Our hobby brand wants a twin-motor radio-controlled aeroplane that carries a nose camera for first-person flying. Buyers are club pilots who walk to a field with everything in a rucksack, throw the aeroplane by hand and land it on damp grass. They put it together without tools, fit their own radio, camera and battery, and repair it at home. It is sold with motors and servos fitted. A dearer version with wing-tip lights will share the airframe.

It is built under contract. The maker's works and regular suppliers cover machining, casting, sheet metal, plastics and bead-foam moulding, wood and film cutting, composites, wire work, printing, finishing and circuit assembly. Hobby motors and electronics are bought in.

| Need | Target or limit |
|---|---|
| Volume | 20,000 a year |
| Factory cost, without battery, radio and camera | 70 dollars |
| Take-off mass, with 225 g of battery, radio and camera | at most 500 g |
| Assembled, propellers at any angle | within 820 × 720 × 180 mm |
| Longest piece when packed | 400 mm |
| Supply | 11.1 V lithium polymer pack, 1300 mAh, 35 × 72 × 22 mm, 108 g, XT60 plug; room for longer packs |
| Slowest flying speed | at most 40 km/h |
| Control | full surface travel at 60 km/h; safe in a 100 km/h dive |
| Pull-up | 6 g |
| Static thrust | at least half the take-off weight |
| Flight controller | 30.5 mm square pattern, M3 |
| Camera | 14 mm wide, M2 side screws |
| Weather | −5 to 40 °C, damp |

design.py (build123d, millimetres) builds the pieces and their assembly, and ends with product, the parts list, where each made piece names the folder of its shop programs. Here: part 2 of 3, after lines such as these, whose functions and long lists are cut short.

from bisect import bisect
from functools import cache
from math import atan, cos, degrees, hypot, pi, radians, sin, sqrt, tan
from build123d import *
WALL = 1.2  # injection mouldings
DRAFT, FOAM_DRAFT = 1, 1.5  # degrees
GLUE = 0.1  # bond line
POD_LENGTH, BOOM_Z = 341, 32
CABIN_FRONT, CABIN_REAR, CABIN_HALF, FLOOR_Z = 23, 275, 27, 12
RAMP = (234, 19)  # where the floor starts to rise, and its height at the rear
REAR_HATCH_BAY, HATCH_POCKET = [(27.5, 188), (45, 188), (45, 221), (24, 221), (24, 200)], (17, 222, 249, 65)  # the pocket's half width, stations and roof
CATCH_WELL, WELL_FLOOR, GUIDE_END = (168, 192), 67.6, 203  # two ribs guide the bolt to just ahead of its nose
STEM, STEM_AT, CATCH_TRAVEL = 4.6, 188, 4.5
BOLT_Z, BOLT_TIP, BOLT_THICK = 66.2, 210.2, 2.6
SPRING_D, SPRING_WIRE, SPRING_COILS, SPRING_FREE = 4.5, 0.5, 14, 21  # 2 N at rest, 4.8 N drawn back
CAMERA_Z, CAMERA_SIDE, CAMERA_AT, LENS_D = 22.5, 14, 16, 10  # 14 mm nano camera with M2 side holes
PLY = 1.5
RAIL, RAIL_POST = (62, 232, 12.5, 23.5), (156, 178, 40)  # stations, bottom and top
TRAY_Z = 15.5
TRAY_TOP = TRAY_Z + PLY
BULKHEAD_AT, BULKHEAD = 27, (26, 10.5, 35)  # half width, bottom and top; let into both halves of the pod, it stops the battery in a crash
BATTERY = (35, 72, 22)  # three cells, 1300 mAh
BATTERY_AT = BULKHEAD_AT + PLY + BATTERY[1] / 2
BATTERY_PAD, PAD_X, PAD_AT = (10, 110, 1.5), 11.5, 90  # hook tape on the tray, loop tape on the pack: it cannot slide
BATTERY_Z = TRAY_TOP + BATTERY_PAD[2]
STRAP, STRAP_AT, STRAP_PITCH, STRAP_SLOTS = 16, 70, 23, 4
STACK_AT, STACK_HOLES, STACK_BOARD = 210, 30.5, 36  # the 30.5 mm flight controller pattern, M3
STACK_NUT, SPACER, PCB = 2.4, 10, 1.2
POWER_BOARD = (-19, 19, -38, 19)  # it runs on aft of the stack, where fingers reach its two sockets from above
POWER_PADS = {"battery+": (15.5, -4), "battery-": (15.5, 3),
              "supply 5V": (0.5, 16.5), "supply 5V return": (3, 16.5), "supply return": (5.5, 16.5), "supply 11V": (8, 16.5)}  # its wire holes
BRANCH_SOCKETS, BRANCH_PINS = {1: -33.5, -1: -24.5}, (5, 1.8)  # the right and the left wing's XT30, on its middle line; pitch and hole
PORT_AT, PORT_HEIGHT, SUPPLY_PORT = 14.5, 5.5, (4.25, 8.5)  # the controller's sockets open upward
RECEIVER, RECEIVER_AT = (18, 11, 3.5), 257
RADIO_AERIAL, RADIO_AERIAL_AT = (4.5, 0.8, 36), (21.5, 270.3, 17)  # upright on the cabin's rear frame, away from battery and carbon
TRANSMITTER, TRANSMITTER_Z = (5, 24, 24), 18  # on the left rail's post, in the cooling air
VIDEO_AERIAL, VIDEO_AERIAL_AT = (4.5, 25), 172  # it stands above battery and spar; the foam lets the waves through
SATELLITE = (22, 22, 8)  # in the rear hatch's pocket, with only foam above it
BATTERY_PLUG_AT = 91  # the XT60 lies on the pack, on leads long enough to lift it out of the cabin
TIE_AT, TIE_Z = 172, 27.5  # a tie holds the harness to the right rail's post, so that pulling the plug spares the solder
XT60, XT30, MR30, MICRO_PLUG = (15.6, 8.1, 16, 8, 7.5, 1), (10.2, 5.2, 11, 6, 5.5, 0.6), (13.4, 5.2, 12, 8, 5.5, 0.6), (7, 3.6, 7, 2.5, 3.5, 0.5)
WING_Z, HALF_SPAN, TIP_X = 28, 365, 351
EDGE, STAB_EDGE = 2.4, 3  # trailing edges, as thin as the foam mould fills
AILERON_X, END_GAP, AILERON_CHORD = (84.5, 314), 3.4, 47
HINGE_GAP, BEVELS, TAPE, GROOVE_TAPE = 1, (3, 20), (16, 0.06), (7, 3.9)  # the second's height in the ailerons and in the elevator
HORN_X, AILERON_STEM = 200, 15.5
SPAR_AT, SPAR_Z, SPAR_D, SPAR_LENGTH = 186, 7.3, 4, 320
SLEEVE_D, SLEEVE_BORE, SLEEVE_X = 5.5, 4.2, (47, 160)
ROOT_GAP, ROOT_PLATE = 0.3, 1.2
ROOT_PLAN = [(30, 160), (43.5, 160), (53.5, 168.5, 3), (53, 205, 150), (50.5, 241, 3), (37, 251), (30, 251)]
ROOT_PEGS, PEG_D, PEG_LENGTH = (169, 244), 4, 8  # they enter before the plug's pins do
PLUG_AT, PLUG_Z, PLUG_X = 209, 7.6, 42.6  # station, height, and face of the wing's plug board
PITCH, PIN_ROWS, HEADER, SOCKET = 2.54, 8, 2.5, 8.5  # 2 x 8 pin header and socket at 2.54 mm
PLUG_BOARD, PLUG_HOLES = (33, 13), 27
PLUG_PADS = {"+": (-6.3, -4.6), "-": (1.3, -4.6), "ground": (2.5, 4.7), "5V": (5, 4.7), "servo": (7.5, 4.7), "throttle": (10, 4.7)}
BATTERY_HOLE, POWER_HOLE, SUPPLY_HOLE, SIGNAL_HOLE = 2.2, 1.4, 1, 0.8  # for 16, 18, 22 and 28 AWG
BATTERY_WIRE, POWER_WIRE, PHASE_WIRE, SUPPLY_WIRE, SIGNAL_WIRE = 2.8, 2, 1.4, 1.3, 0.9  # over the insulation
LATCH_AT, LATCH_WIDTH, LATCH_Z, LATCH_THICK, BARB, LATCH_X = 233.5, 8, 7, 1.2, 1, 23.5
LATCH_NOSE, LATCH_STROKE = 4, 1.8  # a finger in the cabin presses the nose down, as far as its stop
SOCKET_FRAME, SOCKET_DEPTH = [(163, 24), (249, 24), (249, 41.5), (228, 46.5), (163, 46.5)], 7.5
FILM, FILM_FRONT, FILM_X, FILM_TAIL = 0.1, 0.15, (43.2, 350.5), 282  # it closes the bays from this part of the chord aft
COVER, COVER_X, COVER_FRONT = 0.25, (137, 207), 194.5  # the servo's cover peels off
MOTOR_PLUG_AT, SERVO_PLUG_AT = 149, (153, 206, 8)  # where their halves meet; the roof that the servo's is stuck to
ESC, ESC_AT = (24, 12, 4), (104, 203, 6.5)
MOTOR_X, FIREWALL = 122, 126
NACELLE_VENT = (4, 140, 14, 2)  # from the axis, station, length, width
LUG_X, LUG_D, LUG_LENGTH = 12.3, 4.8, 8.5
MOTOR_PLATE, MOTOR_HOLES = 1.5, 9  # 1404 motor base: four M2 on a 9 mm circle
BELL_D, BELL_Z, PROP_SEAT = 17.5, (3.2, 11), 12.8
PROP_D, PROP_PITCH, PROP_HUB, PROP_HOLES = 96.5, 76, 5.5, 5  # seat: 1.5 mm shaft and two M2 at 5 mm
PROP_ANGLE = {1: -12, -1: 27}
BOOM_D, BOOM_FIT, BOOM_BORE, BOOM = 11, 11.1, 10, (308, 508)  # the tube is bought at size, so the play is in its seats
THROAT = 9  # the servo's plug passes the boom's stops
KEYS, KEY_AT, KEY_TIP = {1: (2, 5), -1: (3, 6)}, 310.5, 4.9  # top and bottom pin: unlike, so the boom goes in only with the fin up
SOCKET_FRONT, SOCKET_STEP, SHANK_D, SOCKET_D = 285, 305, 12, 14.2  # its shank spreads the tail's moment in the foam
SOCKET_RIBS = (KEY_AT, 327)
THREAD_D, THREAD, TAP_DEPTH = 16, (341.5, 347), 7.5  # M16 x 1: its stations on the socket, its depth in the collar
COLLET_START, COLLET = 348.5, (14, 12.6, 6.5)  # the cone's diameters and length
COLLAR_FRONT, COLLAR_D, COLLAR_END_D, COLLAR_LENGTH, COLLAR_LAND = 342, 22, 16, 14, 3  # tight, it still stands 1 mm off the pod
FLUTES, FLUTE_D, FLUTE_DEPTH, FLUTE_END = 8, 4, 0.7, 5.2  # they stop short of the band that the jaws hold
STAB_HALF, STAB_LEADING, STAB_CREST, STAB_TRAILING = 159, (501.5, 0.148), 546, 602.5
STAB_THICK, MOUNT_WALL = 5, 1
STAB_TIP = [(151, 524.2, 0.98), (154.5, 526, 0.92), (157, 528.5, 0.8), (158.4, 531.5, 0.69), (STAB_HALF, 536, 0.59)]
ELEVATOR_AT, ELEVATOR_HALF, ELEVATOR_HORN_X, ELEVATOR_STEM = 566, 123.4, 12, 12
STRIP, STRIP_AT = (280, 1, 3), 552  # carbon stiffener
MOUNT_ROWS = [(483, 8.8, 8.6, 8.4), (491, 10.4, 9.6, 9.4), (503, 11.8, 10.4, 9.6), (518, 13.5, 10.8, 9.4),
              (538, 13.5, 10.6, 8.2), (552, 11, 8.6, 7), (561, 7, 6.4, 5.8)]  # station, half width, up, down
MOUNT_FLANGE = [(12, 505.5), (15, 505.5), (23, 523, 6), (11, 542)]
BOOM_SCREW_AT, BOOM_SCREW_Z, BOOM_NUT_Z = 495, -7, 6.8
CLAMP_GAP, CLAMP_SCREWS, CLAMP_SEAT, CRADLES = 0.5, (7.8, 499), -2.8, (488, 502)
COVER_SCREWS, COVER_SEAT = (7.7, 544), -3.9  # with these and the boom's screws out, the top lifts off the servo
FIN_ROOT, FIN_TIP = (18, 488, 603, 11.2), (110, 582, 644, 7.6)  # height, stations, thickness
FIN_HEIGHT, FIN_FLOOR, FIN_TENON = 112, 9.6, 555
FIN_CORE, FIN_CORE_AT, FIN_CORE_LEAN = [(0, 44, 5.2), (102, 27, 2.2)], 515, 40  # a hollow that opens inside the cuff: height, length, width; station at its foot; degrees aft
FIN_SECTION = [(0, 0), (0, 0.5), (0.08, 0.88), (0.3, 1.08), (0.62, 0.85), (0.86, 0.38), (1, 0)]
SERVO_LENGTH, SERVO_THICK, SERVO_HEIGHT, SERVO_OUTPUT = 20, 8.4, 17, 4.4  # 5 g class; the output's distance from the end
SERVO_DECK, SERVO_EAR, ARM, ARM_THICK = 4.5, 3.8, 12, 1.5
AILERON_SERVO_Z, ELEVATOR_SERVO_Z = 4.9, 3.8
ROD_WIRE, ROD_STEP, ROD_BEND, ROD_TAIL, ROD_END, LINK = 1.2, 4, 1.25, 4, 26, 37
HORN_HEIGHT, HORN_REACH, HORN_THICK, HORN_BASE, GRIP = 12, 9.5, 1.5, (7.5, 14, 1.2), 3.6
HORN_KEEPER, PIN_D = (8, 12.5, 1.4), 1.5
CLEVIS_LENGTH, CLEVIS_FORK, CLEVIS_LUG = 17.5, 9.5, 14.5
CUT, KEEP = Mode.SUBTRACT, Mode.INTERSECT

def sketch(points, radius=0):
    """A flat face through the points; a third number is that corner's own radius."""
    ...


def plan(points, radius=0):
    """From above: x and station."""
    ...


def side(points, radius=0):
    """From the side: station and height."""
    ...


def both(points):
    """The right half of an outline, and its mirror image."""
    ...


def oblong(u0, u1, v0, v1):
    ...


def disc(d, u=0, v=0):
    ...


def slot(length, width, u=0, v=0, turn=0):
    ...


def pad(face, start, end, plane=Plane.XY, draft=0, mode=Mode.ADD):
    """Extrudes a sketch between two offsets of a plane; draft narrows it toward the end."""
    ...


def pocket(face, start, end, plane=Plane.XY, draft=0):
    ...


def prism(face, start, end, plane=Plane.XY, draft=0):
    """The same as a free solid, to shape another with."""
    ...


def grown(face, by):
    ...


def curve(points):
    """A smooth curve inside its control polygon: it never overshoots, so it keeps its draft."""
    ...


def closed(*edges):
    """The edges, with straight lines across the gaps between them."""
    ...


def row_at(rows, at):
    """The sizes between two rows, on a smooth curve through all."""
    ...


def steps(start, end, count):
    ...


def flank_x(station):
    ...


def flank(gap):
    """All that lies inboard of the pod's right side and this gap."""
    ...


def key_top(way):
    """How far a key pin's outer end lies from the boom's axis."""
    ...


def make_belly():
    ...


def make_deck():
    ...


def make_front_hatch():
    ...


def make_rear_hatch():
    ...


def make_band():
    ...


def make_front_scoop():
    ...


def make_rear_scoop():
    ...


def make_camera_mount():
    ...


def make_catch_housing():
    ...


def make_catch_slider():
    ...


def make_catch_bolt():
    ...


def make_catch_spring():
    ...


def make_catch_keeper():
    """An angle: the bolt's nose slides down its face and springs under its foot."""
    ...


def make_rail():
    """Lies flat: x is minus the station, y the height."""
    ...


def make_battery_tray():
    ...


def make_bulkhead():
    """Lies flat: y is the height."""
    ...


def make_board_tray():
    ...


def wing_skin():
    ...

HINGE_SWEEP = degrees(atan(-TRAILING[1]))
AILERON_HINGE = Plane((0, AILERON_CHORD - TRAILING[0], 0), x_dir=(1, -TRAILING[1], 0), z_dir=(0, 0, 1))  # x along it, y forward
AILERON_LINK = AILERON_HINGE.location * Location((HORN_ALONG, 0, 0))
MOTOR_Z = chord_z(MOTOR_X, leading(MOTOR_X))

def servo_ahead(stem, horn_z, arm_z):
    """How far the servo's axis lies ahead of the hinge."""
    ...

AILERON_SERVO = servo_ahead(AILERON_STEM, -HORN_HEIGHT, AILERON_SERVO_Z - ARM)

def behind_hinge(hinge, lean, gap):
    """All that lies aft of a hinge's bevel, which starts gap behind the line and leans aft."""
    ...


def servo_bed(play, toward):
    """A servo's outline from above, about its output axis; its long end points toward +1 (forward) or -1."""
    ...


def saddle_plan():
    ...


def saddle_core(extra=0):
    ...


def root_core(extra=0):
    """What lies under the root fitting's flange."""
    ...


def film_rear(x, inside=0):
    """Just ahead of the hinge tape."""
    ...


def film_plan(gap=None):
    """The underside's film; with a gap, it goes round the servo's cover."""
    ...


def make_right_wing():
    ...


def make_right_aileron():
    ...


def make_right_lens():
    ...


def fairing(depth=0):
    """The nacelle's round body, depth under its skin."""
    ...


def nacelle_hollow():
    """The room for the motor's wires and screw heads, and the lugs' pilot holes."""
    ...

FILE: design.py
@cache
def make_right_nacelle():
    with BuildPart() as nacelle:
        add(wing_skin())
        pad(saddle_plan(), -5, 25, mode=KEEP)
        add(fairing())
        for way in (1, -1):
            pad(disc(LUG_D, MOTOR_X + way * LUG_X, MOTOR_Z), FIREWALL, FIREWALL + LUG_LENGTH, Plane.XZ, 2)
        add(nacelle_hollow(), mode=CUT)
        add(saddle_core(), mode=CUT)
        offset, station, length, width = NACELLE_VENT
        for way in (1, -1):
            pocket(slot(length, width, MOTOR_X + way * offset, -station, 90), MOTOR_Z + 8, 25)
    return nacelle.part


LATCH_HOOK = LATCH_X - 0.2


def latch_rise(x):
    """The latch leans a little, for its draft."""
    return LATCH_Z + (36 - x) * tan(radians(DRAFT))


def header_window(z, play):
    return sketch(oblong(-PLUG_AT - PIN_ROWS * PITCH / 2 - play, -PLUG_AT + PIN_ROWS * PITCH / 2 + play, z - PITCH - play, z + PITCH + play))


def latch_window():
    """The mould reaches the barb through this."""
    return sketch(oblong(-LATCH_AT - LATCH_WIDTH / 2 - 0.3, -LATCH_AT + LATCH_WIDTH / 2 + 0.3, LATCH_Z + LATCH_THICK - 0.3, LATCH_Z + LATCH_THICK + 1.9))


@cache
def make_right_root():
    with BuildPart() as root:
        add(wing_skin())
        pad(plan(ROOT_PLAN), -5, 25, mode=KEEP)
        add(flank(ROOT_GAP), mode=CUT)
        add(root_core() - flank(ROOT_GAP + ROOT_PLATE), mode=CUT)
        outboard = lambda station: flank_x(station) + ROOT_GAP + ROOT_PLATE / 2
        pad(disc(7.2, -SPAR_AT, SPAR_Z), outboard(SPAR_AT), SLEEVE_X[0], Plane.YZ, DRAFT)
        pocket(disc(SPAR_D + 0.2, -SPAR_AT, SPAR_Z), 30, 50, Plane.YZ)
        for station in (PLUG_AT - PLUG_HOLES / 2, PLUG_AT + PLUG_HOLES / 2):  # posts for the plug board
            pad(disc(3.6, -station, PLUG_Z), outboard(station), PLUG_X, Plane.YZ, DRAFT)
            pad(disc(2, -station, PLUG_Z), PLUG_X, PLUG_X + PCB, Plane.YZ)
        pocket(header_window(PLUG_Z, 0.3), 30, 43, Plane.YZ)
        for station in ROOT_PEGS:  # they carry the wing's twist
            end = flank_x(station) - PEG_LENGTH
            pad(disc(PEG_D, -station, SPAR_Z), outboard(station), end + 1.2, Plane.YZ, DRAFT)
            pad(disc(PEG_D - 0.3, -station, SPAR_Z), end + 1.2, end, Plane.YZ, 25)
            pocket(disc(PEG_D - 2.2, -station, SPAR_Z), outboard(station) + 2, end + 1.5, Plane.YZ, DRAFT)
        base, hook, tip = outboard(LATCH_AT), LATCH_HOOK, LATCH_HOOK - LATCH_NOSE
        latch = sketch([(base, latch_rise(base)), (tip, latch_rise(tip)), (tip, latch_rise(tip) + LATCH_THICK - 0.4), (hook - 1, latch_rise(hook) + LATCH_THICK + BARB - 0.05),
                        (hook, latch_rise(hook) + LATCH_THICK + BARB), (hook, latch_rise(hook) + LATCH_THICK), (base, latch_rise(base) + LATCH_THICK)])
        pocket(latch_window(), 30, 42, Plane.YZ)
        add(prism(latch, LATCH_AT - 5, LATCH_AT + 5, Plane.XZ) & prism(side(oblong(LATCH_AT - LATCH_WIDTH / 2, LATCH_AT + LATCH_WIDTH / 2, 0, 15)), 38, tip - 1, Plane.YZ, DRAFT))
    return root.part


SOCKET_SEAT_X = PLUG_X - HEADER - 0.2 - SOCKET - PCB


def board_well():
    """The socket board goes in from outside, so a driver reaches its screws with the wing off."""
    half, high, z = PLUG_BOARD[0] / 2 + 0.2, PLUG_BOARD[1] / 2 + 0.2, WING_Z + PLUG_Z
    return prism(side(oblong(PLUG_AT - half, PLUG_AT + half, z - high, z + high), 1), SOCKET_SEAT_X, 45, Plane.YZ, -DRAFT)


@cache
def make_right_socket():
    """The pod's side of the wing joint."""
    spar, plug = WING_Z + SPAR_Z, WING_Z + PLUG_Z
    with BuildPart() as socket:
        frame = side(SOCKET_FRAME, 3)
        pad(frame, CABIN_HALF, 43, Plane.YZ, 0.6)
        add(flank(0), mode=KEEP)
        add(flank(-SOCKET_DEPTH), mode=CUT)
        add(prism(grown(frame, -WALL), CABIN_HALF - 1, 43, Plane.YZ, 0.6) & flank(-ROOT_PLATE), mode=CUT)
        inboard = lambda station: flank_x(station) - ROOT_PLATE / 2
        pad(disc(7.4, -SPAR_AT, spar), inboard(SPAR_AT), 32, Plane.YZ, DRAFT)
        pocket(disc(SPAR_D + 0.2, -SPAR_AT, spar), 25, 45, Plane.YZ)
        for station in ROOT_PEGS:
            pocket(disc(PEG_D + 0.15, -station, spar), 30, 45, Plane.YZ)
        for way in (1, -1):  # brackets and bosses for the board
            hole, end = PLUG_AT + way * PLUG_HOLES / 2, PLUG_AT + way * (PLUG_BOARD[0] / 2 + 1.6)
            pad(side(oblong(hole - way * 2.7, end, plug - 4, plug + 4)), inboard(end), SOCKET_SEAT_X - WALL, Plane.YZ, DRAFT)
            pad(disc(4.4, -hole, plug), SOCKET_SEAT_X, SOCKET_SEAT_X - 6.4, Plane.YZ, DRAFT)
            pocket(disc(1.65, -hole, plug), SOCKET_SEAT_X, SOCKET_SEAT_X - 5.5, Plane.YZ, 0.5)
        add(board_well(), mode=CUT)
        # The latch hooks behind this sleeve's roof; its floor runs on as the latch's stop.
        tip, half = LATCH_HOOK - LATCH_NOSE, LATCH_WIDTH / 2 + 0.25
        roof, floor = WING_Z + latch_rise(LATCH_X) + LATCH_THICK - 0.05, WING_Z + latch_rise(tip) - LATCH_STROKE + 0.2
        pad(side(oblong(LATCH_AT - half - 1.6, LATCH_AT + half + 1.6, floor - 1.8, roof + 1.4)), inboard(LATCH_AT), tip, Plane.YZ, 0.6)
        pocket(side(oblong(LATCH_AT - half, LATCH_AT + half, floor, roof)), 38, tip - 1, Plane.YZ, -0.6)
        pocket(sketch([(LATCH_X, roof + 3), (LATCH_X, floor + 2), (tip - 1, floor + 1.8), (tip - 1, roof + 3)]), LATCH_AT - half - 1.7, LATCH_AT + half + 1.7, Plane.XZ)
    return socket.part


def film_outline():
    with BuildSketch() as film:
        add(film_plan(0.3))
        with Locations((ESC_AT[0], -ESC_AT[1])):
            with GridLocations(7, 0, 3, 1):  # cooling air leaves here
                SlotOverall(13, 3.2, rotation=90, mode=CUT)
    return film.face()


def make_wing_film():
    with BuildPart() as film:
        pad(film_outline(), 0, FILM)
    return film.part


def cover_outline():
    inner, outer = COVER_X
    with BuildSketch() as cover:
        add(plan([(inner, COVER_FRONT), (outer, COVER_FRONT), film_rear(outer), film_rear(inner)], 2))
        with Locations(AILERON_LINK * Location((-ROD_STEP / 2, AILERON_SERVO, 0))):
            RectangleRounded(4, 15, 1.5, mode=CUT)
    return cover.face()


def make_bay_cover():
    with BuildPart() as cover:
        pad(cover_outline(), 0, COVER)
    return cover.part


def left(right):
    with BuildPart() as part:
        add(right.mirror(Plane.YZ))
    return part.part


def make_left_wing():
    return left(make_right_wing())


def make_left_aileron():
    return left(make_right_aileron())


def make_left_lens():
    return left(make_right_lens())


def make_left_nacelle():
    return left(make_right_nacelle())


def make_left_root():
    return left(make_right_root())


def make_left_socket():
    return left(make_right_socket())


# ================================================================ motor plate, motor, propeller: z is forward
MOTOR_SCREWS = [(MOTOR_HOLES / 2 * cos(radians(a)), MOTOR_HOLES / 2 * sin(radians(a))) for a in (45, 135, 225, 315)]
PLATE_OUTLINE = both([(4.5, 7, 3), (LUG_X + 3.4, 2.4, 2.2), (LUG_X + 3.4, -2.4, 2.2), (4.5, -7, 3)])
PLATE_HOLES = [(3.4, 0, 0), *[(2.2, x, y) for x, y in MOTOR_SCREWS], (2.2, LUG_X, 0), (2.2, -LUG_X, 0)]


def make_motor_plate():
    with BuildPart() as plate:
        pad(sketch(PLATE_OUTLINE), 0, MOTOR_PLATE)
        for d, x, y in PLATE_HOLES:
            pocket(disc(d, x, y), 0, MOTOR_PLATE)
    return plate.part


def make_stator():
    with BuildPart() as stator:
        pad(disc(13.5), 0, 2.6)
        pad(disc(6.5), 2.6, 9)
        with Locations((0, 0, 6.4)):
            with PolarLocations(4.7, 9):
                Box(3, 2, 5.4)  # wound teeth
            with PolarLocations(6.5, 9):
                Box(0.7, 3.4, 4)
        pocket(disc(1.55), 0, 9)
        for x, y in MOTOR_SCREWS:
            pocket(disc(2, x, y), 0, 2.6)
    return stator.part


def make_rotor():
    with BuildPart() as rotor:
        pad(disc(BELL_D), *BELL_Z)
        chamfer(rotor.edges().sort_by(Axis.Z)[-1], 0.8)
        pocket(disc(BELL_D - 1.4), BELL_Z[0], BELL_Z[1] - 1.4)
        with Locations((0, 0, 6.4)):
            with PolarLocations(7.7, 12):
                Box(1, 3, 4.5)  # magnets
        with BuildSketch(Plane.XY.offset(BELL_Z[1])):
            with PolarLocations(6, 6, 30):
                SlotOverall(4.2, 2.4, rotation=90)
        extrude(amount=-1.5, mode=CUT)
        pad(disc(8.5), BELL_Z[1] - 0.5, PROP_SEAT)
        pad(disc(1.5), 0.2, PROP_SEAT + PROP_HUB)
        for way in (1, -1):
            pocket(disc(2, way * PROP_HOLES / 2), BELL_Z[1] - 1.4, PROP_SEAT)
    return rotor.part


BLADE_ROWS = [(3.5, 5), (9, 7), (16, 9), (24, 9.3), (32, 8), (40, 6), (45.5, 4), (PROP_D / 2, 2)]  # radius, chord


def propeller(hand):
    sections = []
    for radius, chord in BLADE_ROWS:
        pitch, thick = min(atan(PROP_PITCH / (2 * pi * radius)), radians(36)), 1.6 - radius / 45
        at = Plane((radius, 0, PROP_HUB / 2), x_dir=(0, hand * cos(pitch), sin(pitch)), z_dir=(hand, 0, 0))
        back = curve([(chord / 2, 0, 0), (chord / 2, thick, 0), (0, 1.1 * thick, 0), (-chord / 2, 0.15, 0)])
        sections.append(at * Face(closed(back, Edge.make_line((-chord / 2, 0, 0), (chord / 2, 0, 0)))))
    with BuildPart() as prop:
        blade = loft(sections)
        add(blade.rotate(Axis.Z, 180))
        pad(disc(10), 0, PROP_HUB)
        pocket(disc(1.55), 0, PROP_HUB)
        for way in (1, -1):
            pocket(disc(2.1, way * PROP_HOLES / 2), 0, PROP_HUB)
    return prop.part


def make_right_propeller():
    return propeller(-1)


def make_left_propeller():
    return propeller(1)


# ================================================================ boom
KEY_HOLES = {way: d - 0.05 for way, (d, _) in KEYS.items()}
SOCKET_SEAT = BOOM[0] - (BOOM_FIT - THROAT) / 2 / tan(radians(59))  # where the drill's point meets the throat


def make_boom_socket(machined=True):
    """Its bore and the keys' holes are cored with draft, and drilled."""
    (start, end), half = THREAD, SOCKET_D / 2
    cored = [(THROAT / 2 + 0.5, COLLET_START), (THROAT / 2, SOCKET_SEAT)]
    bore = [(BOOM_FIT / 2 + 0.4, COLLET_START), (BOOM_FIT / 2, COLLET_START - 0.4), (BOOM_FIT / 2, BOOM[0]), (THROAT / 2, SOCKET_SEAT)]
    with BuildPart() as socket:
        with BuildSketch():
            add(plan([*(bore if machined else cored), (THROAT / 2 + 0.25, SOCKET_FRONT), (SHANK_D / 2, SOCKET_FRONT), (SHANK_D / 2, SOCKET_STEP), (half, SOCKET_STEP),
                      (half, start), (THREAD_D / 2, start), (THREAD_D / 2, end), (half, end + 0.9), (half, COLLET_START)]))
        revolve(axis=Axis.Y)
        for station in SOCKET_RIBS:  # square ribs key it in the foam
            rib = prism(plan(oblong(-9.5, 9.5, station - 1, station + 1)), 0, 9.5, draft=DRAFT)
            add((rib + rib.mirror(Plane.XY)) - prism(disc(13), station - 2, station + 2, Plane.XZ))
        for way, (d, _) in KEYS.items():
            pad(disc(d + 3, 0, -KEY_AT), way * (BOOM_FIT / 2 + 0.5), way * key_top(way), draft=DRAFT)
            if machined:
                pocket(disc(KEY_HOLES[way], 0, -KEY_AT), 0, way * key_top(way))
            else:
                pocket(disc(d - 0.6, 0, -KEY_AT), way * key_top(way), way * (BOOM_FIT / 2 + 1), draft=DRAFT)
    return socket.part


def make_collet():
    """A slit cone that the collar squeezes onto the boom; z runs aft."""
    wide, narrow, length = COLLET
    grip = BOOM_D / 2 - 0.04
    with BuildPart() as collet:
        with BuildSketch(Plane.XZ):
            add(sketch([(grip, 0), (wide / 2, 0), (narrow / 2, length), (grip + 0.3, length), (grip, length - 0.5)]))
        revolve(axis=Axis.Z)
        pocket(sketch(oblong(-0.9, 0.9, 1, wide)), length + 1, -1, draft=0.6)
    return collet.part


def cone_d(depth):
    """The collet's diameter, so deep in the collar."""
    return COLLET[0] - (COLLET[0] - COLLET[1]) * (COLLAR_FRONT + depth - COLLET_START) / COLLET[2]


SHOULDER = TAP_DEPTH + 1.5  # well clear of the socket's end, so that only the cone bears
COLLAR_BORE = [(THREAD_D, 0), (THREAD_D, TAP_DEPTH), (THREAD_D - 1, TAP_DEPTH), (THREAD_D - 1, SHOULDER), (cone_d(SHOULDER), SHOULDER),
               (cone_d(COLLAR_LENGTH), COLLAR_LENGTH)]  # diameter, depth
FLUTE_SLOPE = (COLLAR_D - COLLAR_END_D) / 2 / (COLLAR_LENGTH - COLLAR_LAND)


def flute_radius(z):
    """Where the axis of a flute lies."""
    return COLLAR_D / 2 - FLUTE_SLOPE * (z - COLLAR_LAND) + (FLUTE_D / 2 - FLUTE_DEPTH) * hypot(1, FLUTE_SLOPE)


def make_collar():
    """z runs aft from the face toward the pod."""
    with BuildPart() as collar:
        with BuildSketch(Plane.XZ):
            add(sketch([*[(d / 2, z) for d, z in COLLAR_BORE], (COLLAR_END_D / 2, COLLAR_LENGTH), (COLLAR_D / 2, COLLAR_LAND), (COLLAR_D / 2, 0.3), (COLLAR_D / 2 - 0.3, 0)]))
        revolve(axis=Axis.Z)
        along = Plane((flute_radius(FLUTE_END), 0, FLUTE_END), x_dir=(1, 0, FLUTE_SLOPE), z_dir=(-FLUTE_SLOPE, 0, 1))
        groove = sketch([(0, -FLUTE_D / 2), (FLUTE_D / 2, -FLUTE_D / 2, FLUTE_D / 2 - 0.01), (FLUTE_D / 2, COLLAR_LENGTH), (0, COLLAR_LENGTH)])
        with PolarLocations(0, FLUTES):
            add(along * Solid.revolve(Plane.XZ * groove, 360, Axis.Z), mode=CUT)
    return collar.part


def make_boom():
    with BuildPart() as boom:
        pad(disc(BOOM_D), *BOOM, Plane.XZ)
        pocket(disc(BOOM_BORE), *BOOM, Plane.XZ)
        for way, (d, _) in KEYS.items():
            pocket(slot(10, d + 0.1, 0, 4.8 - d / 2 - KEY_AT, 90), 0, way * BOOM_D)
        pocket(disc(2.1, 0, -BOOM_SCREW_AT), -BOOM_D, BOOM_D)
    return boom.part


# ================================================================ tail
STAB_TAPER = (STAB_THICK - STAB_EDGE) / 2 / (STAB_TRAILING - STAB_CREST)


def stab_half(station):
    """Half the thickness, aft of the crest."""
    return STAB_EDGE / 2 + STAB_TAPER * (STAB_TRAILING - station)


def stab_section(x, front, part=1, extra=0):
    half, front = STAB_THICK / 2 * part + extra, front - extra
    run = STAB_CREST - front
    nose = lambda way: [Vector(x, -s, way * z) for s, z in ((front, 0), (front, 0.6 * half), (front + 0.3 * run, half), (front + 0.7 * run, half + 0.3 * run * STAB_TAPER * part), (STAB_CREST, half))]
    end = lambda way: Vector(x, -STAB_TRAILING, way * (STAB_EDGE / 2 + extra))
    return closed(Edge.make_line(end(1), nose(1)[-1]), curve(nose(1)[::-1]), curve(nose(-1)), Edge.make_line(nose(-1)[-1], end(-1)))


def stab_panel(reach, extra=0):
    """The stabiliser's swept middle part, with a layer over its skin."""
    front = lambda x: STAB_LEADING[0] + STAB_LEADING[1] * abs(x)
    return Solid.make_loft([stab_section(x, front(x), extra=extra) for x in (-reach, 0, reach)], ruled=True)


@cache
def stab_skin():
    reach = STAB_HALF - 12
    tip = Solid.make_loft([stab_section(reach, STAB_LEADING[0] + STAB_LEADING[1] * reach), *[stab_section(*row) for row in STAB_TIP]])
    return stab_panel(reach) + tip + tip.mirror(Plane.YZ)


ELEVATOR_HINGE = Plane((0, -ELEVATOR_AT, -stab_half(ELEVATOR_AT)), x_dir=(1, 0, 0), z_dir=(0, STAB_TAPER, 1))
ELEVATOR_SERVO_AT = ELEVATOR_AT - servo_ahead(ELEVATOR_STEM, GRIP / 2 + HORN_HEIGHT, ELEVATOR_SERVO_Z + ARM)
ELEVATOR_SERVO = Plane((ELEVATOR_HORN_X, -ELEVATOR_SERVO_AT, 0))
SERVO_BAY = (BOOM[1] + 1.5, ELEVATOR_SERVO_AT + 9.5)


def elevator_bay():
    half = ELEVATOR_HALF + END_GAP
    return prism(plan(oblong(-half, half, 550, 620)), -10, 10) & behind_hinge(ELEVATOR_HINGE, -BEVELS[0] - 4, -HINGE_GAP / 2)


def cover_post(d, way):
    return disc(d, way * COVER_SCREWS[0], -COVER_SCREWS[1])


def clamp_post(d, way):
    return disc(d, way * CLAMP_SCREWS[0], -CLAMP_SCREWS[1])


def make_stabiliser():
    with BuildPart() as stab:
        add(stab_skin())
        add(elevator_bay(), mode=CUT)
        pocket(plan(oblong(-8.5, 8.5, 495, SERVO_BAY[0] + 8), 1), -10, 10)  # the boom's end and the servo's lead
        pocket(servo_bed(GLUE, 1), -10, 10, ELEVATOR_SERVO)
        pocket(sketch(oblong(-8, -0.5, -4.5, 4.5), 1), -10, 10, ELEVATOR_SERVO)
        for way in (1, -1):
            pocket(cover_post(4.8, way), -10, 10)
        length, width, depth = STRIP
        pocket(plan(oblong(-length / 2 - 0.5, length / 2 + 0.5, STRIP_AT - width / 2 - 0.05, STRIP_AT + width / 2 + 0.05)), -10, depth - stab_half(STRIP_AT) + 0.2)
    return stab.part


def make_elevator():
    with BuildPart() as elevator:
        add(stab_skin())
        pad(plan(oblong(-ELEVATOR_HALF, ELEVATOR_HALF, 550, 620)), -10, 10, mode=KEEP)
        add(behind_hinge(ELEVATOR_HINGE, BEVELS[1], HINGE_GAP / 2), mode=KEEP)
        stem = Plane((ELEVATOR_HORN_X, -ELEVATOR_AT - ELEVATOR_STEM, 0))
        pocket(sketch(oblong(-1, 1, -2.8, 2.8)), -5, 5, stem)
        for way, (width, length, _) in ((1, HORN_BASE), (-1, HORN_KEEPER)):  # flats for the horn and its keeper
            pocket(sketch(oblong(-width / 2 - 0.3, width / 2 + 0.3, -length / 2 - 0.3, length / 2 + 0.3), 1), way * GRIP / 2, way * 5, stem)
    return elevator.part


def fin_section(z, front, rear, thick):
    half = lambda way: [Vector(way * (v * thick / 2 + u * EDGE / 2), -front - u * (rear - front), z) for u, v in FIN_SECTION]
    return closed(curve(half(1)[::-1]), curve(half(-1)))


def fin_tenon(play, bottom, top, draft=-DRAFT):
    """The fin's foot, which stands in the mount's cuff; draft narrows it upward."""
    root, front, rear, thick = FIN_ROOT
    plays = [(z, play + (root - z) * tan(radians(draft))) for z in (bottom, top)]
    foot = Solid.make_loft([fin_section(z, front - by, rear + 12 * by, thick + 2 * by) for z, by in plays], ruled=True)
    return foot & prism(side([(470, top), (470, bottom), *[(FIN_TENON + by, z) for z, by in plays]]), -20, 20, Plane.YZ)


def fin_core():
    lean = tan(radians(FIN_CORE_LEAN))
    return Solid.make_loft([(Plane.XY.offset(z) * slot(length, width, 0, -FIN_CORE_AT - z * lean, 90)).outer_wire() for z, length, width in FIN_CORE], ruled=True)


def make_fin():
    z, front, rear, thick = FIN_TIP
    rise = FIN_HEIGHT - z
    with BuildPart() as fin:
        loft([Face(fin_section(*FIN_ROOT)), Face(fin_section(*FIN_TIP))], ruled=True)
        loft([Face(fin_section(z + rise * k, front + ahead, rear + k, thick * part)) for k, ahead, part in ((0, 0, 1), (0.65, 2.2, 0.75), (1, 5.5, 0.3))])
        add(fin_tenon(0, stab_half(SERVO_BAY[1]), FIN_ROOT[0]))
        pocket(side([(470, 0), (470, FIN_FLOOR), (SERVO_BAY[0] + 1, FIN_FLOOR), (SERVO_BAY[0] + 2, 12), (SERVO_BAY[1], 12), (SERVO_BAY[1] + 1, 0)]), -10, 10, Plane.YZ)  # clears the servo
        add(fin_core(), mode=CUT)
    return fin.part


def boat(up, depth=0):
    """Half of the tail mount's body, depth under its skin."""
    first, last, sections = MOUNT_ROWS[0][0] + depth, MOUNT_ROWS[-1][0] - depth, []
    for station in steps(first, last, 9):
        half, top, bottom = row_at(MOUNT_ROWS, station)
        high, boxy = (top if up > 0 else bottom), min((station - MOUNT_ROWS[0][0]) / 30, 1) * (1 if up > 0 else 0.4)
        shape = [(1.005, -0.1), (0.99, 0.3 + 0.15 * boxy), (0.86 + 0.11 * boxy, 0.62 + 0.26 * boxy), (0.6 + 0.26 * boxy, 0.88 + 0.11 * boxy), (0.3, 1), (0, 1)]
        lean = tan(radians(DRAFT)) * (first + last - 2 * station) / (last - first)  # draft on both ends
        points = [(u * (half - depth), v * (high - depth) - depth * (v < 0)) for u, v in both(shape)]
        sections.append(closed(curve([(x, -station - lean * z, up * z) for x, z in points])))
    return Solid.make_loft(sections)


def mount_ribs(up):
    """Cradles for the boom, its stop and the screws' bosses."""
    ribs = [prism(plan(oblong(-15, 15, s, s + 1.3)), 12 * up, 0, draft=0.6) for s in (*CRADLES, BOOM_SCREW_AT - 0.65, BOOM[1] + 0.1)]
    boss = prism(disc(7, 0, -BOOM_SCREW_AT), 12 * up, 0, draft=DRAFT)
    sides = [prism(clamp_post(4.8 if up > 0 else 7.4, way), 12 * up, 0, draft=0.6) for way in (1, -1)]
    webs = [prism(plan(oblong(way * CLAMP_SCREWS[0], way * 15, CLAMP_SCREWS[1] - 1.5, CLAMP_SCREWS[1] + 1.5)), 12 * up, 0, draft=0.6) for way in (1, -1)]
    return boss.fuse(*ribs, *sides, *webs) & boat(up, MOUNT_WALL / 2)


def boom_way():
    return [prism(disc(BOOM_D), 480, BOOM[1], Plane.XZ), prism(disc(THROAT), BOOM[1] - 1, BOOM[1] + 3, Plane.XZ)]


def make_mount_top():
    with BuildPart() as mount:
        add(boat(1))
        split(bisect_by=Plane.XY, keep=Keep.TOP)
        add(fin_tenon(MOUNT_WALL, 5.5, FIN_ROOT[0] - GLUE, DRAFT) & prism(side([(480, 0), (480, 20), (538, 20), (558, 10), (558, 0)]), -20, 20, Plane.YZ))
        add(stab_panel(30, MOUNT_WALL + GLUE) & prism(plan(both(MOUNT_FLANGE)), 0.5, 10))
        add(boat(1, MOUNT_WALL), mode=CUT)
        add(mount_ribs(1))
        add(fin_tenon(0.6, FIN_FLOOR - WALL - GLUE, FIN_FLOOR) & prism(plan(oblong(-9, 9, 489, SERVO_BAY[0])), 0, 20))
        add([stab_panel(40, GLUE) - prism(plan(oblong(-8.3, 8.3, 495, SERVO_BAY[0])), -10, 10), *boom_way()], mode=CUT)
        split(bisect_by=Plane.XY.offset(CLAMP_GAP), keep=Keep.TOP)
        for way in (1, -1):  # posts that reach down through the stabiliser
            post = prism(cover_post(4.5, way), 12, COVER_SEAT, draft=0.6)
            add([post & boat(1, MOUNT_WALL / 2), post.split(Plane.XY.offset(1), Keep.BOTTOM)])
            pocket(cover_post(1.65, way), COVER_SEAT, 8.2, draft=0.5)
            pocket(clamp_post(1.65, way), 0, CLAMP_SEAT + 8.6, draft=0.5)
        add(fin_tenon(GLUE, FIN_FLOOR - GLUE, 25), mode=CUT)
        add(fin_tenon(GLUE, 2, 12) & prism(plan(oblong(-9, 9, SERVO_BAY[0], 570)), 0, 20), mode=CUT)
        pocket(sketch(oblong(-4.6, -0.8, -9, 9), 0.8), 2, 20, ELEVATOR_SERVO)  # the servo's arm comes up here
        pocket(disc(2.2, 0, -BOOM_SCREW_AT), 4, 12)
        with BuildSketch(Plane.XY.offset(BOOM_NUT_Z)):  # holds the nut, under the fin
            with Locations((0, -BOOM_SCREW_AT)):
                RegularPolygon(2.05, 6, major_radius=False, rotation=90)
        extrude(amount=FIN_FLOOR - BOOM_NUT_Z, mode=CUT)
    return mount.part


def make_mount_bottom():
    with BuildPart() as mount:
        add(boat(-1))
        split(bisect_by=Plane.XY, keep=Keep.BOTTOM)
        add(boat(-1, MOUNT_WALL), mode=CUT)
        add(mount_ribs(-1))
        add(prism(plan(oblong(-0.6, 0.6, SERVO_BAY[0] + 4, MOUNT_ROWS[-1][0] + 2)), -12, 0, draft=0.6) & boat(-1, MOUNT_WALL / 2))  # the keel, which it lands on
        add([stab_panel(40, GLUE) - prism(plan(oblong(-8.3, 8.3, 495, SERVO_BAY[0])), -10, 10), *boom_way()], mode=CUT)
        bed = ELEVATOR_SERVO_Z - SERVO_THICK / 2 - GLUE
        pad(plan(oblong(-0.5, 0.5, ELEVATOR_SERVO_AT - 13, ELEVATOR_SERVO_AT + 3)), -4, bed, draft=0.6)  # the servo lies on it
        for way in (1, -1):
            add(prism(cover_post(6.8, way), -12, COVER_SEAT, draft=0.6) & boat(-1, MOUNT_WALL / 2))
            pocket(cover_post(4.1, way), COVER_SEAT - WALL, -12)
            pocket(cover_post(2.2, way), 0, -12)
            pocket(clamp_post(4.1, way), CLAMP_SEAT, -12, draft=-0.6)
            pocket(clamp_post(2.2, way), 0, -12)
        pocket(disc(4.6, 0, -BOOM_SCREW_AT), BOOM_SCREW_Z, -12)
        pocket(disc(2.2, 0, -BOOM_SCREW_AT), 0, -12)
    return mount.part


# ================================================================ servo and linkage
def make_servo_case():
    """The output axis is x, through the middle of the arm; the long end points to +y."""
    with BuildPart() as case:
        pad(servo_bed(0, 1).moved(Location((ROD_STEP / 2, 0))), -SERVO_THICK / 2, SERVO_THICK / 2)
        pad(disc(SERVO_THICK - 0.4), -SERVO_DECK, -2.2, Plane.YZ)
        pocket(disc(3.95), -SERVO_DECK - 2, -2, Plane.YZ)
    return case.part


def make_servo_arm():
    """With the output shaft; it points to +z."""
    with BuildPart() as arm:
        pad(sketch([(-2.6, 0), (2.6, 0), (1.6, ARM + 1.8, 1.5), (-1.6, ARM + 1.8, 1.5)]), -ARM_THICK / 2, ARM_THICK / 2, Plane.YZ)
        pad(disc(6), -2, ARM_THICK / 2, Plane.YZ)
        pad(disc(3.9), -SERVO_DECK - 1.9, -2, Plane.YZ)
        for radius in (ARM, ARM - 2.5, ARM - 5):
            pocket(disc(ROD_WIRE + 0.15, 0, radius), -1, 1, Plane.YZ)
    return arm.part


def make_pushrod():
    """Its Z-bend's middle is the origin; the long leg runs aft."""
    with BuildPart() as rod:
        with BuildLine() as path:
            FilletPolyline((-ROD_STEP / 2, ROD_TAIL), (-ROD_STEP / 2, 0), (ROD_STEP / 2, 0), (ROD_STEP / 2, -ROD_END), radius=ROD_BEND)
        with BuildSketch(Plane((-ROD_STEP / 2, ROD_TAIL, 0), z_dir=(0, -1, 0))):
            Circle(ROD_WIRE / 2)
        sweep(path=path.wire())
    return rod.part


def make_clevis():
    """A nylon snap clevis: the pin, on the x axis, is one with the left jaw and snaps into the right one; the rod screws in from +y."""
    gap = HORN_THICK / 2 + 0.15
    with BuildPart() as clevis:
        fork = sketch(both([(0, CLEVIS_FORK), (gap, 6), (gap, -2.4), (2.7, -2.4, 0.6), (2.7, 5), (1.7, 12), (1.7, CLEVIS_LENGTH, 0.5)]))
        pad(fork, -1.8, 1.8)
        pad(disc(3, CLEVIS_LUG), 1.5, 3, Plane.YZ)
        pocket(disc(ROD_WIRE), -CLEVIS_LENGTH, -6, Plane.XZ)
        pocket(disc(PIN_D + 0.05), 0, 4, Plane.YZ)
        pad(disc(PIN_D), -gap, 3, Plane.YZ)
    return clevis.part


def make_horn():
    """It stands on z = 0; its split stem goes down through the foam and snaps over the keeper."""
    width, length, thick = HORN_BASE
    hook = -GRIP - HORN_KEEPER[2] - 0.05
    with BuildPart() as horn:
        blade = sketch([(-5, thick - 0.1), (6.5, thick - 0.1), (HORN_REACH + 3.6, HORN_HEIGHT + 1.4, 1.9), (HORN_REACH - 1.6, HORN_HEIGHT + 2.8, 2.4)])
        pad(blade, -HORN_THICK / 2, HORN_THICK / 2, Plane.YZ)
        for way in (1, -1):
            pad(sketch(oblong(-length / 2, length / 2, 0, thick)), 0, way * width / 2, Plane.YZ, 0.6)
            prong = [(1.1, 0.5), (2.5, 0.5), (2.5, hook), (3.05, hook), (2.2, hook - 1.5), (1.1, hook - 1.5)]
            pad(sketch([(way * u, v) for u, v in prong]), -HORN_THICK / 2, HORN_THICK / 2, Plane.YZ)
        pocket(disc(PIN_D + 0.1, HORN_REACH, HORN_HEIGHT), -1, 1, Plane.YZ)
    return horn.part

def make_horn_keeper():
    width, length, thick = HORN_KEEPER
    with BuildPart() as keeper:
        pad(sketch(oblong(-width / 2, width / 2, -length / 2, length / 2), 1.3), 0, thick)
        pocket(sketch(oblong(-1.25, 1.25, -2.65, 2.65)), 0, thick)
    return keeper.part


# ================================================================ boards and bought parts
def wire_hole(name):
    return BATTERY_HOLE if name.startswith("battery") else SUPPLY_HOLE if name.startswith("supply") else POWER_HOLE if name in "+-" else SIGNAL_HOLE


def wire_holes(pads, hand=1):
    for name, (x, y) in pads.items():
        pocket(disc(wire_hole(name), hand * x, y), 0, PCB)


def root_board(hand):
    """The wing's plug board (1) and the pod's socket board (-1) face each other."""
    with BuildPart() as board:
        pad(sketch(oblong(-PLUG_BOARD[0] / 2, PLUG_BOARD[0] / 2, -PLUG_BOARD[1] / 2, PLUG_BOARD[1] / 2), 1), 0, PCB)
        with GridLocations(PLUG_HOLES, 0, 2, 1):
            Hole(1.1)
        with GridLocations(PITCH, PITCH, PIN_ROWS, 2):
            Hole(0.5)
        wire_holes(PLUG_PADS, hand)
    return board.part


def make_plug_board():
    return root_board(1)


def make_socket_board():
    return root_board(-1)


def make_power_board():
    with BuildPart() as board:
        pad(sketch(oblong(*POWER_BOARD), 3), 0, PCB)
        with GridLocations(STACK_HOLES, STACK_HOLES, 2, 2):
            Hole(1.6)
        with Locations(*[(0, y) for y in BRANCH_SOCKETS.values()]):
            with GridLocations(BRANCH_PINS[0], 0, 2, 1):
                Hole(BRANCH_PINS[1] / 2)
        wire_holes(POWER_PADS)
    return board.part


def connector(height, pins):
    """A 2 x 8 header that stands on z = 0, with pins (1) or with sockets (-1)."""
    with BuildPart() as part:
        Box(PIN_ROWS * PITCH, 2 * PITCH, height, align=(Align.CENTER, Align.CENTER, Align.MIN))
        with GridLocations(PITCH, PITCH, PIN_ROWS, 2):
            with Locations((0, 0, -PCB / 2 - 0.5)):
                Cylinder(0.45, PCB + 1)
            with Locations((0, 0, height + 3 * pins)):
                Box(0.64, 0.64, 6, mode=Mode.ADD if pins > 0 else CUT)
    return part.part


def make_wing_plug():
    return connector(HEADER, 1)


def make_wing_socket():
    return connector(SOCKET, -1)


def block(width, length, height, radius):
    """A bought unit in its case or sleeve, standing on z = 0."""
    with BuildPart() as unit:
        Box(width, length, height, align=(Align.CENTER, Align.CENTER, Align.MIN))
        fillet(unit.edges(), radius)
    return unit.part


def tube(d, bore, length):
    with BuildPart() as part:
        pad(disc(d), 0, length)
        if bore:
            pocket(disc(bore), 0, length)
    return part.part


def strip(length, width, thick):
    with BuildPart() as part:
        Box(length, width, thick, align=(Align.CENTER, Align.CENTER, Align.MIN))
    return part.part


def make_elevator_tape():
    """Notched round the tail mount and the horn's keeper; it lies face down, so +y is aft."""
    half, wide, narrow = ELEVATOR_HALF - 1, TAPE[0] / 2, 4.8
    with BuildPart() as tape:
        pad(sketch(oblong(-half, half, -wide, wide)), 0, TAPE[1])
        pocket(sketch(oblong(-10, 10, -wide, -narrow)), 0, 1)
        pocket(sketch(oblong(ELEVATOR_HORN_X - 5, ELEVATOR_HORN_X + 5, narrow, wide)), 0, 1)
    return tape.part


def groove_tape(length, height, lean):
    """It lines a hinge's groove, whose front face leans so far; x runs along the hinge, y forward."""
    half, thick, ahead, aft = HINGE_GAP / 2, TAPE[1], tan(radians(lean)), tan(radians(BEVELS[1]))
    face = lambda inside: [(half - inside + height * ahead, height), (half - inside + inside * ahead, inside),
                           (inside - half - inside * aft, inside), (inside - half - height * aft, height)]
    with BuildPart() as tape:
        pad(sketch([*face(0), *reversed(face(thick))]), -length / 2, length / 2, Plane.YZ)
    return tape.part


def make_controller():
    with BuildPart() as controller:
        pad(sketch(oblong(-STACK_BOARD / 2, STACK_BOARD / 2, -STACK_BOARD / 2, STACK_BOARD / 2), 3), 0, PCB)
        with GridLocations(STACK_HOLES, STACK_HOLES, 2, 2):
            Hole(1.6)
        with Locations((0, 0, PCB + 0.7)):
            Box(10, 10, 1.4)  # processor
        with Locations((0, 0, PCB + PORT_HEIGHT / 2)):
            with GridLocations(2 * PORT_AT, 0, 2, 1):
                Box(4.2, 21, PORT_HEIGHT)  # to the wings
            with GridLocations(0, 2 * PORT_AT, 1, 2):
                Box(19, 4.2, PORT_HEIGHT)  # camera and video ahead, radio, satellite receiver and elevator behind
            with Locations(SUPPLY_PORT):
                Box(12, 5.6, PORT_HEIGHT)
    return controller.part


def make_camera():
    """It looks along +y from the axis of its side screws."""
    with BuildPart() as camera:
        Box(CAMERA_SIDE, 11, CAMERA_SIDE)
        fillet(camera.edges().filter_by(Axis.Y), 1.5)
        pad(disc(8), -5.5, -10, Plane.XZ)
        pad(disc(LENS_D), -10, 0.8 - CAMERA_AT, Plane.XZ)
        pocket(disc(7), 0.8 - CAMERA_AT, 1.4 - CAMERA_AT, Plane.XZ, 40)
        for way in (1, -1):
            pocket(disc(2), way * CAMERA_SIDE / 2, way * (CAMERA_SIDE / 2 - 3.5), Plane.YZ)
    return camera.part


def make_strap():
    half, top = BATTERY[0] / 2, BATTERY_Z - TRAY_Z + BATTERY[2]
    with BuildPart() as strap:
        pad(sketch(oblong(-half - 1, half + 1, -1, top + 1), 2), -STRAP / 2, STRAP / 2, Plane.XZ)
        pocket(sketch(oblong(-half, half, 0, top), 1), -STRAP / 2, STRAP / 2, Plane.XZ)
    return strap.part


def make_tie():
    """Drawn tight round the two battery wires and the rail between its slots."""
    half, top = BATTERY_WIRE + 0.1, PLY + BATTERY_WIRE + 0.1
    with BuildPart() as tie:
        pad(sketch(oblong(-half - 1, half + 1, -1, top + 1), 1.2), -1.25, 1.25, Plane.XZ)
        pad(sketch(oblong(-2, 2, -3.2, 0), 0.5), -2.2, 2.2, Plane.XZ)
        pocket(sketch(oblong(-half, half, 0, top), 0.2), -1.25, 1.25, Plane.XZ)
    return tie.part


def plug_half(size, shroud, pins=None):
    """Half of a keyed plug: the halves meet at y = 0, the shroud lies toward -y; pins (pitch, diameter) go through a board."""
    width, thick, long_, short, nose, wall = size
    x, z, corner = width / 2, thick / 2, 0.3 * thick
    key = sketch([(-x, -z), (x - corner, -z), (x, corner - z), (x, z - corner), (x - corner, z), (-x, z)])
    with BuildPart() as plug:
        pad(key, 0, long_ if shroud else -short, Plane.XZ)
        pad(grown(key, -wall if shroud else -wall - 0.05), 0, nose if shroud else nose - 0.2, Plane.XZ, mode=CUT if shroud else Mode.ADD)
        for way in (1, -1) if pins else ():
            pad(disc(pins[1] - 0.1, way * pins[0] / 2), -short, -short - PCB - 0.8, Plane.XZ)
    return plug.part


def make_transmitter():
    """It stands on its edge, with its heat sink's fins toward +x and its aerial's socket on top."""
    thick, length, height = TRANSMITTER
    with BuildPart() as transmitter:
        add(block(*TRANSMITTER, 0.5))
        with Locations(*[(thick / 2, 0, z) for z in steps(3, height - 3, 6)]):
            Box(3, length, 1.6, mode=CUT)
    return transmitter.part


def screw(d, length, head, high, point=0):
    """Pan head with a cross recess; the shank points to -z."""
    with BuildPart() as part:
        with BuildSketch(Plane.XZ):
            tip = [(0.1 * d, -length), (d / 2, point - length)] if point else [(0.38 * d, -length), (d / 2, 0.12 * d - length)]
            add(sketch([(0, -length), *tip, (d / 2, 0), (head / 2, 0), (head / 2, 0.5 * high), (0.32 * head, high), (0, high)]))
        revolve(axis=Axis.Z)
        with Locations((0, 0, high)):
            Box(0.5 * head, 0.2 * d, high, mode=CUT)
            Box(0.2 * d, 0.5 * head, high, mode=CUT)
    return part.part


def tapping(d, length):
    return screw(d, length, 1.9 * d, 0.83 * d, 0.8 * d)


def make_nut(d, flats):
    with BuildPart() as nut:
        with BuildSketch():
            RegularPolygon(flats / 2, 6, major_radius=False, rotation=90)
            Circle(d / 2, mode=CUT)
        extrude(amount=0.8 * d)
    return nut.part


# ================================================================ where things lie
X, Y, Z = Vector(1, 0, 0), Vector(0, 1, 0), Vector(0, 0, 1)
SIDES = (1, -1)  # right, left
WING, TAIL = Pos(0, 0, WING_Z), Pos(0, 0, BOOM_Z)


def place(at, x=None, y=None, z=None):
    """A place from its origin and two of its axes."""
    return Plane(at, x_dir=y.cross(z) if x is None else x, z_dir=x.cross(y) if z is None else z).location


def point(location, x=0, y=0, z=0):
    return (location * Pos(x, y, z)).position


def handed(vector, way):
    return Vector(way * vector.X, vector.Y, vector.Z)


def linkage(origin, along, up, stem, seat, servo_z, ahead_by, case_toward):
    """The places of servo, rod, clevis and horn; origin lies on the hinge line's plan, in the horn's plane."""
    ahead = Z.cross(along) * (1 if along.X > 0 else -1)
    foot = origin - ahead * stem + Z * seat
    hole = foot + ahead * HORN_REACH + Z * (up * HORN_HEIGHT)
    axis = origin + ahead * ahead_by - along * (ROD_STEP / 2) + Z * servo_z
    eye = axis + Z * (up * ARM)
    rod = (eye + along * (ROD_STEP / 2) - hole).normalized()
    return {"along": along, "ahead": ahead, "rod way": rod, "axis": axis, "eye": eye, "hole": hole,
            "case": place(axis, x=along, y=ahead * case_toward), "arm": place(axis, x=along, z=Z * up), "rod": place(eye, x=along, y=rod),
            "clevis": place(hole, x=along, y=rod), "horn": place(foot, y=ahead, z=Z * up), "keeper": place(foot - Z * (up * GRIP), y=Y, z=Z * -up)}


LINKAGES = [*[linkage(handed(point(WING * AILERON_LINK), way), handed(AILERON_HINGE.x_dir, way), -1, AILERON_STEM, 0, AILERON_SERVO_Z, AILERON_SERVO, -1) for way in SIDES],
            linkage(Vector(ELEVATOR_HORN_X, -ELEVATOR_AT, BOOM_Z), X, 1, ELEVATOR_STEM, GRIP / 2, ELEVATOR_SERVO_Z, ELEVATOR_AT - ELEVATOR_SERVO_AT, 1)]
AILERON_TAPE = (AILERON_X[1] - AILERON_X[0]) / cos(radians(HINGE_SWEEP)) - 4
AILERON_MIDDLE = point(WING * AILERON_HINGE.location, sum(AILERON_X) / 2 / cos(radians(HINGE_SWEEP)))
ELEVATOR_MIDDLE = point(TAIL * ELEVATOR_HINGE.location)
MOTORS = [place(Vector(way * MOTOR_X, MOTOR_PLATE - FIREWALL, WING_Z + MOTOR_Z), x=X, z=Y) for way in SIDES]
ROTORS = [motor * Rot(0, 0, PROP_ANGLE[way]) for motor, way in zip(MOTORS, SIDES)]
PLUG_BOARDS = [place(Vector(way * (PLUG_X + PCB), -PLUG_AT, WING_Z + PLUG_Z), y=Z, z=X * -way) for way in SIDES]
SOCKET_BOARDS = [place(Vector(way * SOCKET_SEAT_X, -PLUG_AT, WING_Z + PLUG_Z), y=Z, z=X * way) for way in SIDES]
ESCS = [WING * Pos(way * ESC_AT[0], -ESC_AT[1], ESC_AT[2]) for way in SIDES]
POWER = Pos(0, -STACK_AT, TRAY_TOP + STACK_NUT)
CONTROLLER = POWER * Pos(0, 0, PCB + SPACER)
STACK = [Pos(i * STACK_HOLES / 2, j * STACK_HOLES / 2) for i in SIDES for j in SIDES]
RAMP_WAY = Vector(0, RAMP[0] - CABIN_REAR - 2, RAMP[1] - FLOOR_Z).normalized()
RECEIVER_PLACE = place(Vector(0, -RAMP[0], FLOOR_Z) + RAMP_WAY * (RECEIVER_AT - RAMP[0]), x=X, y=-RAMP_WAY)
SATELLITE_PLACE = Pos(0, -sum(HATCH_POCKET[1:3]) / 2, HATCH_POCKET[3] - SATELLITE[2])
TRANSMITTER_PLACE = Pos(PLY + TRANSMITTER[0] / 2 - CABIN_HALF, -sum(RAIL_POST[:2]) / 2, TRANSMITTER_Z)
BATTERY_PLUG = place(Vector((XT60[3] - XT60[2]) / 2, -BATTERY_PLUG_AT, BATTERY_Z + BATTERY[2] + XT60[1] / 2), y=-X, z=Z)
BRANCH_PLUGS = [place(point(POWER, 0, BRANCH_SOCKETS[way], PCB + XT30[3]), x=X * -way, y=-Z) for way in SIDES]
MOTOR_PLUGS = [WING * Pos(way * MOTOR_X, -MOTOR_PLUG_AT, MOTOR_Z) for way in SIDES]
# The left pair lies turned over, as its servo does: in both wings the signal core is on the key's side.
SERVO_PLUGS = [place(Vector(way * SERVO_PLUG_AT[0], -SERVO_PLUG_AT[1], WING_Z + SERVO_PLUG_AT[2] - MICRO_PLUG[1] / 2), y=X * way, z=Z * way) for way in SIDES]

if __name__ == "__main__":
    foam = {"Belly": make_belly(), "Deck": make_deck(), "Front hatch": make_front_hatch(), "Rear hatch": make_rear_hatch(),
            "Right wing": make_right_wing(), "Left wing": make_left_wing(), "Right aileron": make_right_aileron(), "Left aileron": make_left_aileron(),
            "Stabiliser": make_stabiliser(), "Elevator": make_elevator(), "Fin": make_fin()}
    rail, film, cover, plate, stator, rotor = make_rail(), make_wing_film(), make_bay_cover(), make_motor_plate(), make_stator(), make_rotor()
    plug_board, socket_board, wing_plug, wing_socket = make_plug_board(), make_socket_board(), make_wing_plug(), make_wing_socket()
    case, arm, rod, clevis, horn, horn_keeper = make_servo_case(), make_servo_arm(), make_pushrod(), make_clevis(), make_horn(), make_horn_keeper()
    sleeve, tape, esc = tube(SLEEVE_D, SLEEVE_BORE, SLEEVE_X[1] - SLEEVE_X[0]), strip(AILERON_TAPE, *TAPE), block(*ESC, 1.2)
    upper_tape, battery_pad = groove_tape(AILERON_TAPE, GROOVE_TAPE[0], BEVELS[0]), strip(*BATTERY_PAD)
    branch_socket, branch_plug = plug_half(XT30, False, BRANCH_PINS), plug_half(XT30, True)
    motor_socket, motor_plug, servo_socket, servo_plug = (plug_half(size, shroud) for size in (MR30, MICRO_PLUG) for shroud in (True, False))
    spacer, nut = tube(5, 3.2, SPACER), make_nut(3, 5.5)
    small_screw, long_screw, stack_screw = tapping(2, 6), tapping(2, 8), screw(3, 20, 5.6, 2.4)
    short_screw, prop_screw = screw(2, 4, 4, 1.6), screw(2, 8, 4, 1.6)

    assembly = Compound(children=[
        Pos() * foam["Belly"],  # Belly-1
        Pos() * foam["Deck"],  # Deck-1
        Pos() * foam["Front hatch"],  # Front hatch-1
        Pos() * foam["Rear hatch"],  # Rear hatch-1
        Pos() * make_band(),  # Belly band-1
        Pos() * make_front_scoop(),  # Front scoop-1
        Pos() * make_rear_scoop(),  # Rear scoop-1
        Pos() * make_camera_mount(),  # Camera mount-1
        Pos(0, -CAMERA_AT, CAMERA_Z) * make_camera(),  # Camera-1
        *[place(Vector(way * (CAMERA_SIDE / 2 + 1.36), -CAMERA_AT, CAMERA_Z), y=Y, z=X * way) * short_screw for way in SIDES],  # Camera screw
        Pos() * make_catch_housing(),  # Catch housing-1
        Pos() * make_catch_slider(),  # Catch slider-1
        Pos() * make_catch_bolt(),  # Catch bolt-1
        place(Vector(0, -STEM_AT, BOLT_Z - BOLT_THICK), x=X, z=-Z) * long_screw,  # Catch screw-1
        place(Vector(0, -CATCH_WELL[0], WELL_FLOOR + SPRING_D / 2 + 0.05), x=X, z=-Y) * make_catch_spring(),  # Catch spring-1
        Pos() * make_catch_keeper(),  # Catch keeper-1
        *[place(Vector(way * (CABIN_HALF - PLY / 2) - PLY / 2, 0, 0), x=Y, z=X) * rail for way in SIDES],  # Rail
        Pos(0, 0, TRAY_Z) * make_battery_tray(),  # Battery tray-1
        Pos(0, 0, TRAY_Z) * make_board_tray(),  # Board tray-1
        place(Vector(0, -BULKHEAD_AT, 0), x=X, z=-Y) * make_bulkhead(),  # Bulkhead-1
        *[Pos(way * PAD_X, -PAD_AT, TRAY_TOP) * battery_pad for way in SIDES],  # Battery pad
        Pos(0, -BATTERY_AT, BATTERY_Z) * block(*BATTERY, 2),  # Battery-1
        Pos(0, -STRAP_AT, TRAY_Z) * make_strap(),  # Battery strap-1
        place(Vector(CABIN_HALF, -TIE_AT, TIE_Z), y=Y, z=-X) * make_tie(),  # Cable tie-1
        BATTERY_PLUG * plug_half(XT60, False),  # Battery plug-1
        BATTERY_PLUG * plug_half(XT60, True),  # Harness plug-1
        *[at * branch_socket for at in BRANCH_PLUGS],  # Branch socket
        *[at * branch_plug for at in BRANCH_PLUGS],  # Branch plug
        POWER * make_power_board(),  # Power board-1
        CONTROLLER * make_controller(),  # Flight controller-1
        *[Pos(0, -STACK_AT, TRAY_Z) * corner * Rot(180, 0, 0) * stack_screw for corner in STACK],  # Stack screw
        *[POWER * corner * Pos(0, 0, PCB) * spacer for corner in STACK],  # Spacer
        *[level * corner * nut for level in (Pos(0, -STACK_AT, TRAY_TOP), CONTROLLER * Pos(0, 0, PCB)) for corner in STACK],  # Stack nut
        RECEIVER_PLACE * block(*RECEIVER, 1),  # Receiver-1
        Pos(RADIO_AERIAL_AT[0], -RADIO_AERIAL_AT[1], RADIO_AERIAL_AT[2]) * strip(*RADIO_AERIAL),  # Radio aerial-1
        TRANSMITTER_PLACE * make_transmitter(),  # Video transmitter-1
        Pos(point(TRANSMITTER_PLACE).X + 0.2, -VIDEO_AERIAL_AT, TRANSMITTER_Z + TRANSMITTER[2]) * tube(VIDEO_AERIAL[0], 0, VIDEO_AERIAL[1]),  # Video aerial-1
        SATELLITE_PLACE * block(*SATELLITE, 1.5),  # Satellite receiver-1
        Pos() * make_right_socket(),  # Right root socket-1
        Pos() * make_left_socket(),  # Left root socket-1
        *[board * socket_board for board in SOCKET_BOARDS],  # Socket board
        *[board * Pos(0, 0, PCB) * wing_socket for board in SOCKET_BOARDS],  # Wing socket
        *[board * Pos(way * PLUG_HOLES / 2, 0, PCB) * small_screw for board in SOCKET_BOARDS for way in SIDES],  # Board screw
        place(Vector(-SPAR_LENGTH / 2, -SPAR_AT, WING_Z + SPAR_Z), x=Y, z=X) * tube(SPAR_D, 0, SPAR_LENGTH),  # Spar-1
        WING * foam["Right wing"],  # Right wing-1
        WING * foam["Left wing"],  # Left wing-1
        WING * foam["Right aileron"],  # Right aileron-1
        WING * foam["Left aileron"],  # Left aileron-1
        *[place(handed(AILERON_MIDDLE, way), x=handed(AILERON_HINGE.x_dir, way), z=-Z) * tape for way in SIDES],  # Aileron hinge
        *[place(handed(AILERON_MIDDLE, way), y=handed(AILERON_HINGE.y_dir, way), z=Z) * upper_tape for way in SIDES],  # Aileron groove tape
        WING * make_right_root(),  # Right root fitting-1
        WING * make_left_root(),  # Left root fitting-1
        WING * make_right_nacelle(),  # Right nacelle-1
        WING * make_left_nacelle(),  # Left nacelle-1
        WING * make_right_lens(),  # Right tip lens-1
        WING * make_left_lens(),  # Left tip lens-1
        *[place(Vector(way * SLEEVE_X[0], -SPAR_AT, WING_Z + SPAR_Z), x=Y, z=X * way) * sleeve for way in SIDES],  # Spar sleeve
        *[board * plug_board for board in PLUG_BOARDS],  # Plug board
        *[board * Pos(0, 0, PCB) * wing_plug for board in PLUG_BOARDS],  # Wing plug
        *[at * esc for at in ESCS],  # Speed controller
        *[place(Vector(0, 0, WING_Z + GLUE + COVER * (way < 0)), y=Y, z=Z * way) * cover for way in SIDES],  # Bay cover
        *[place(Vector(0, 0, WING_Z + GLUE + COVER - FILM * (way > 0)), y=Y, z=Z * way) * film for way in SIDES],  # Wing film
        *[at * motor_socket for at in MOTOR_PLUGS],  # Motor socket
        *[at * motor_plug for at in MOTOR_PLUGS],  # Motor plug
        *[at * servo_socket for at in SERVO_PLUGS],  # Servo socket
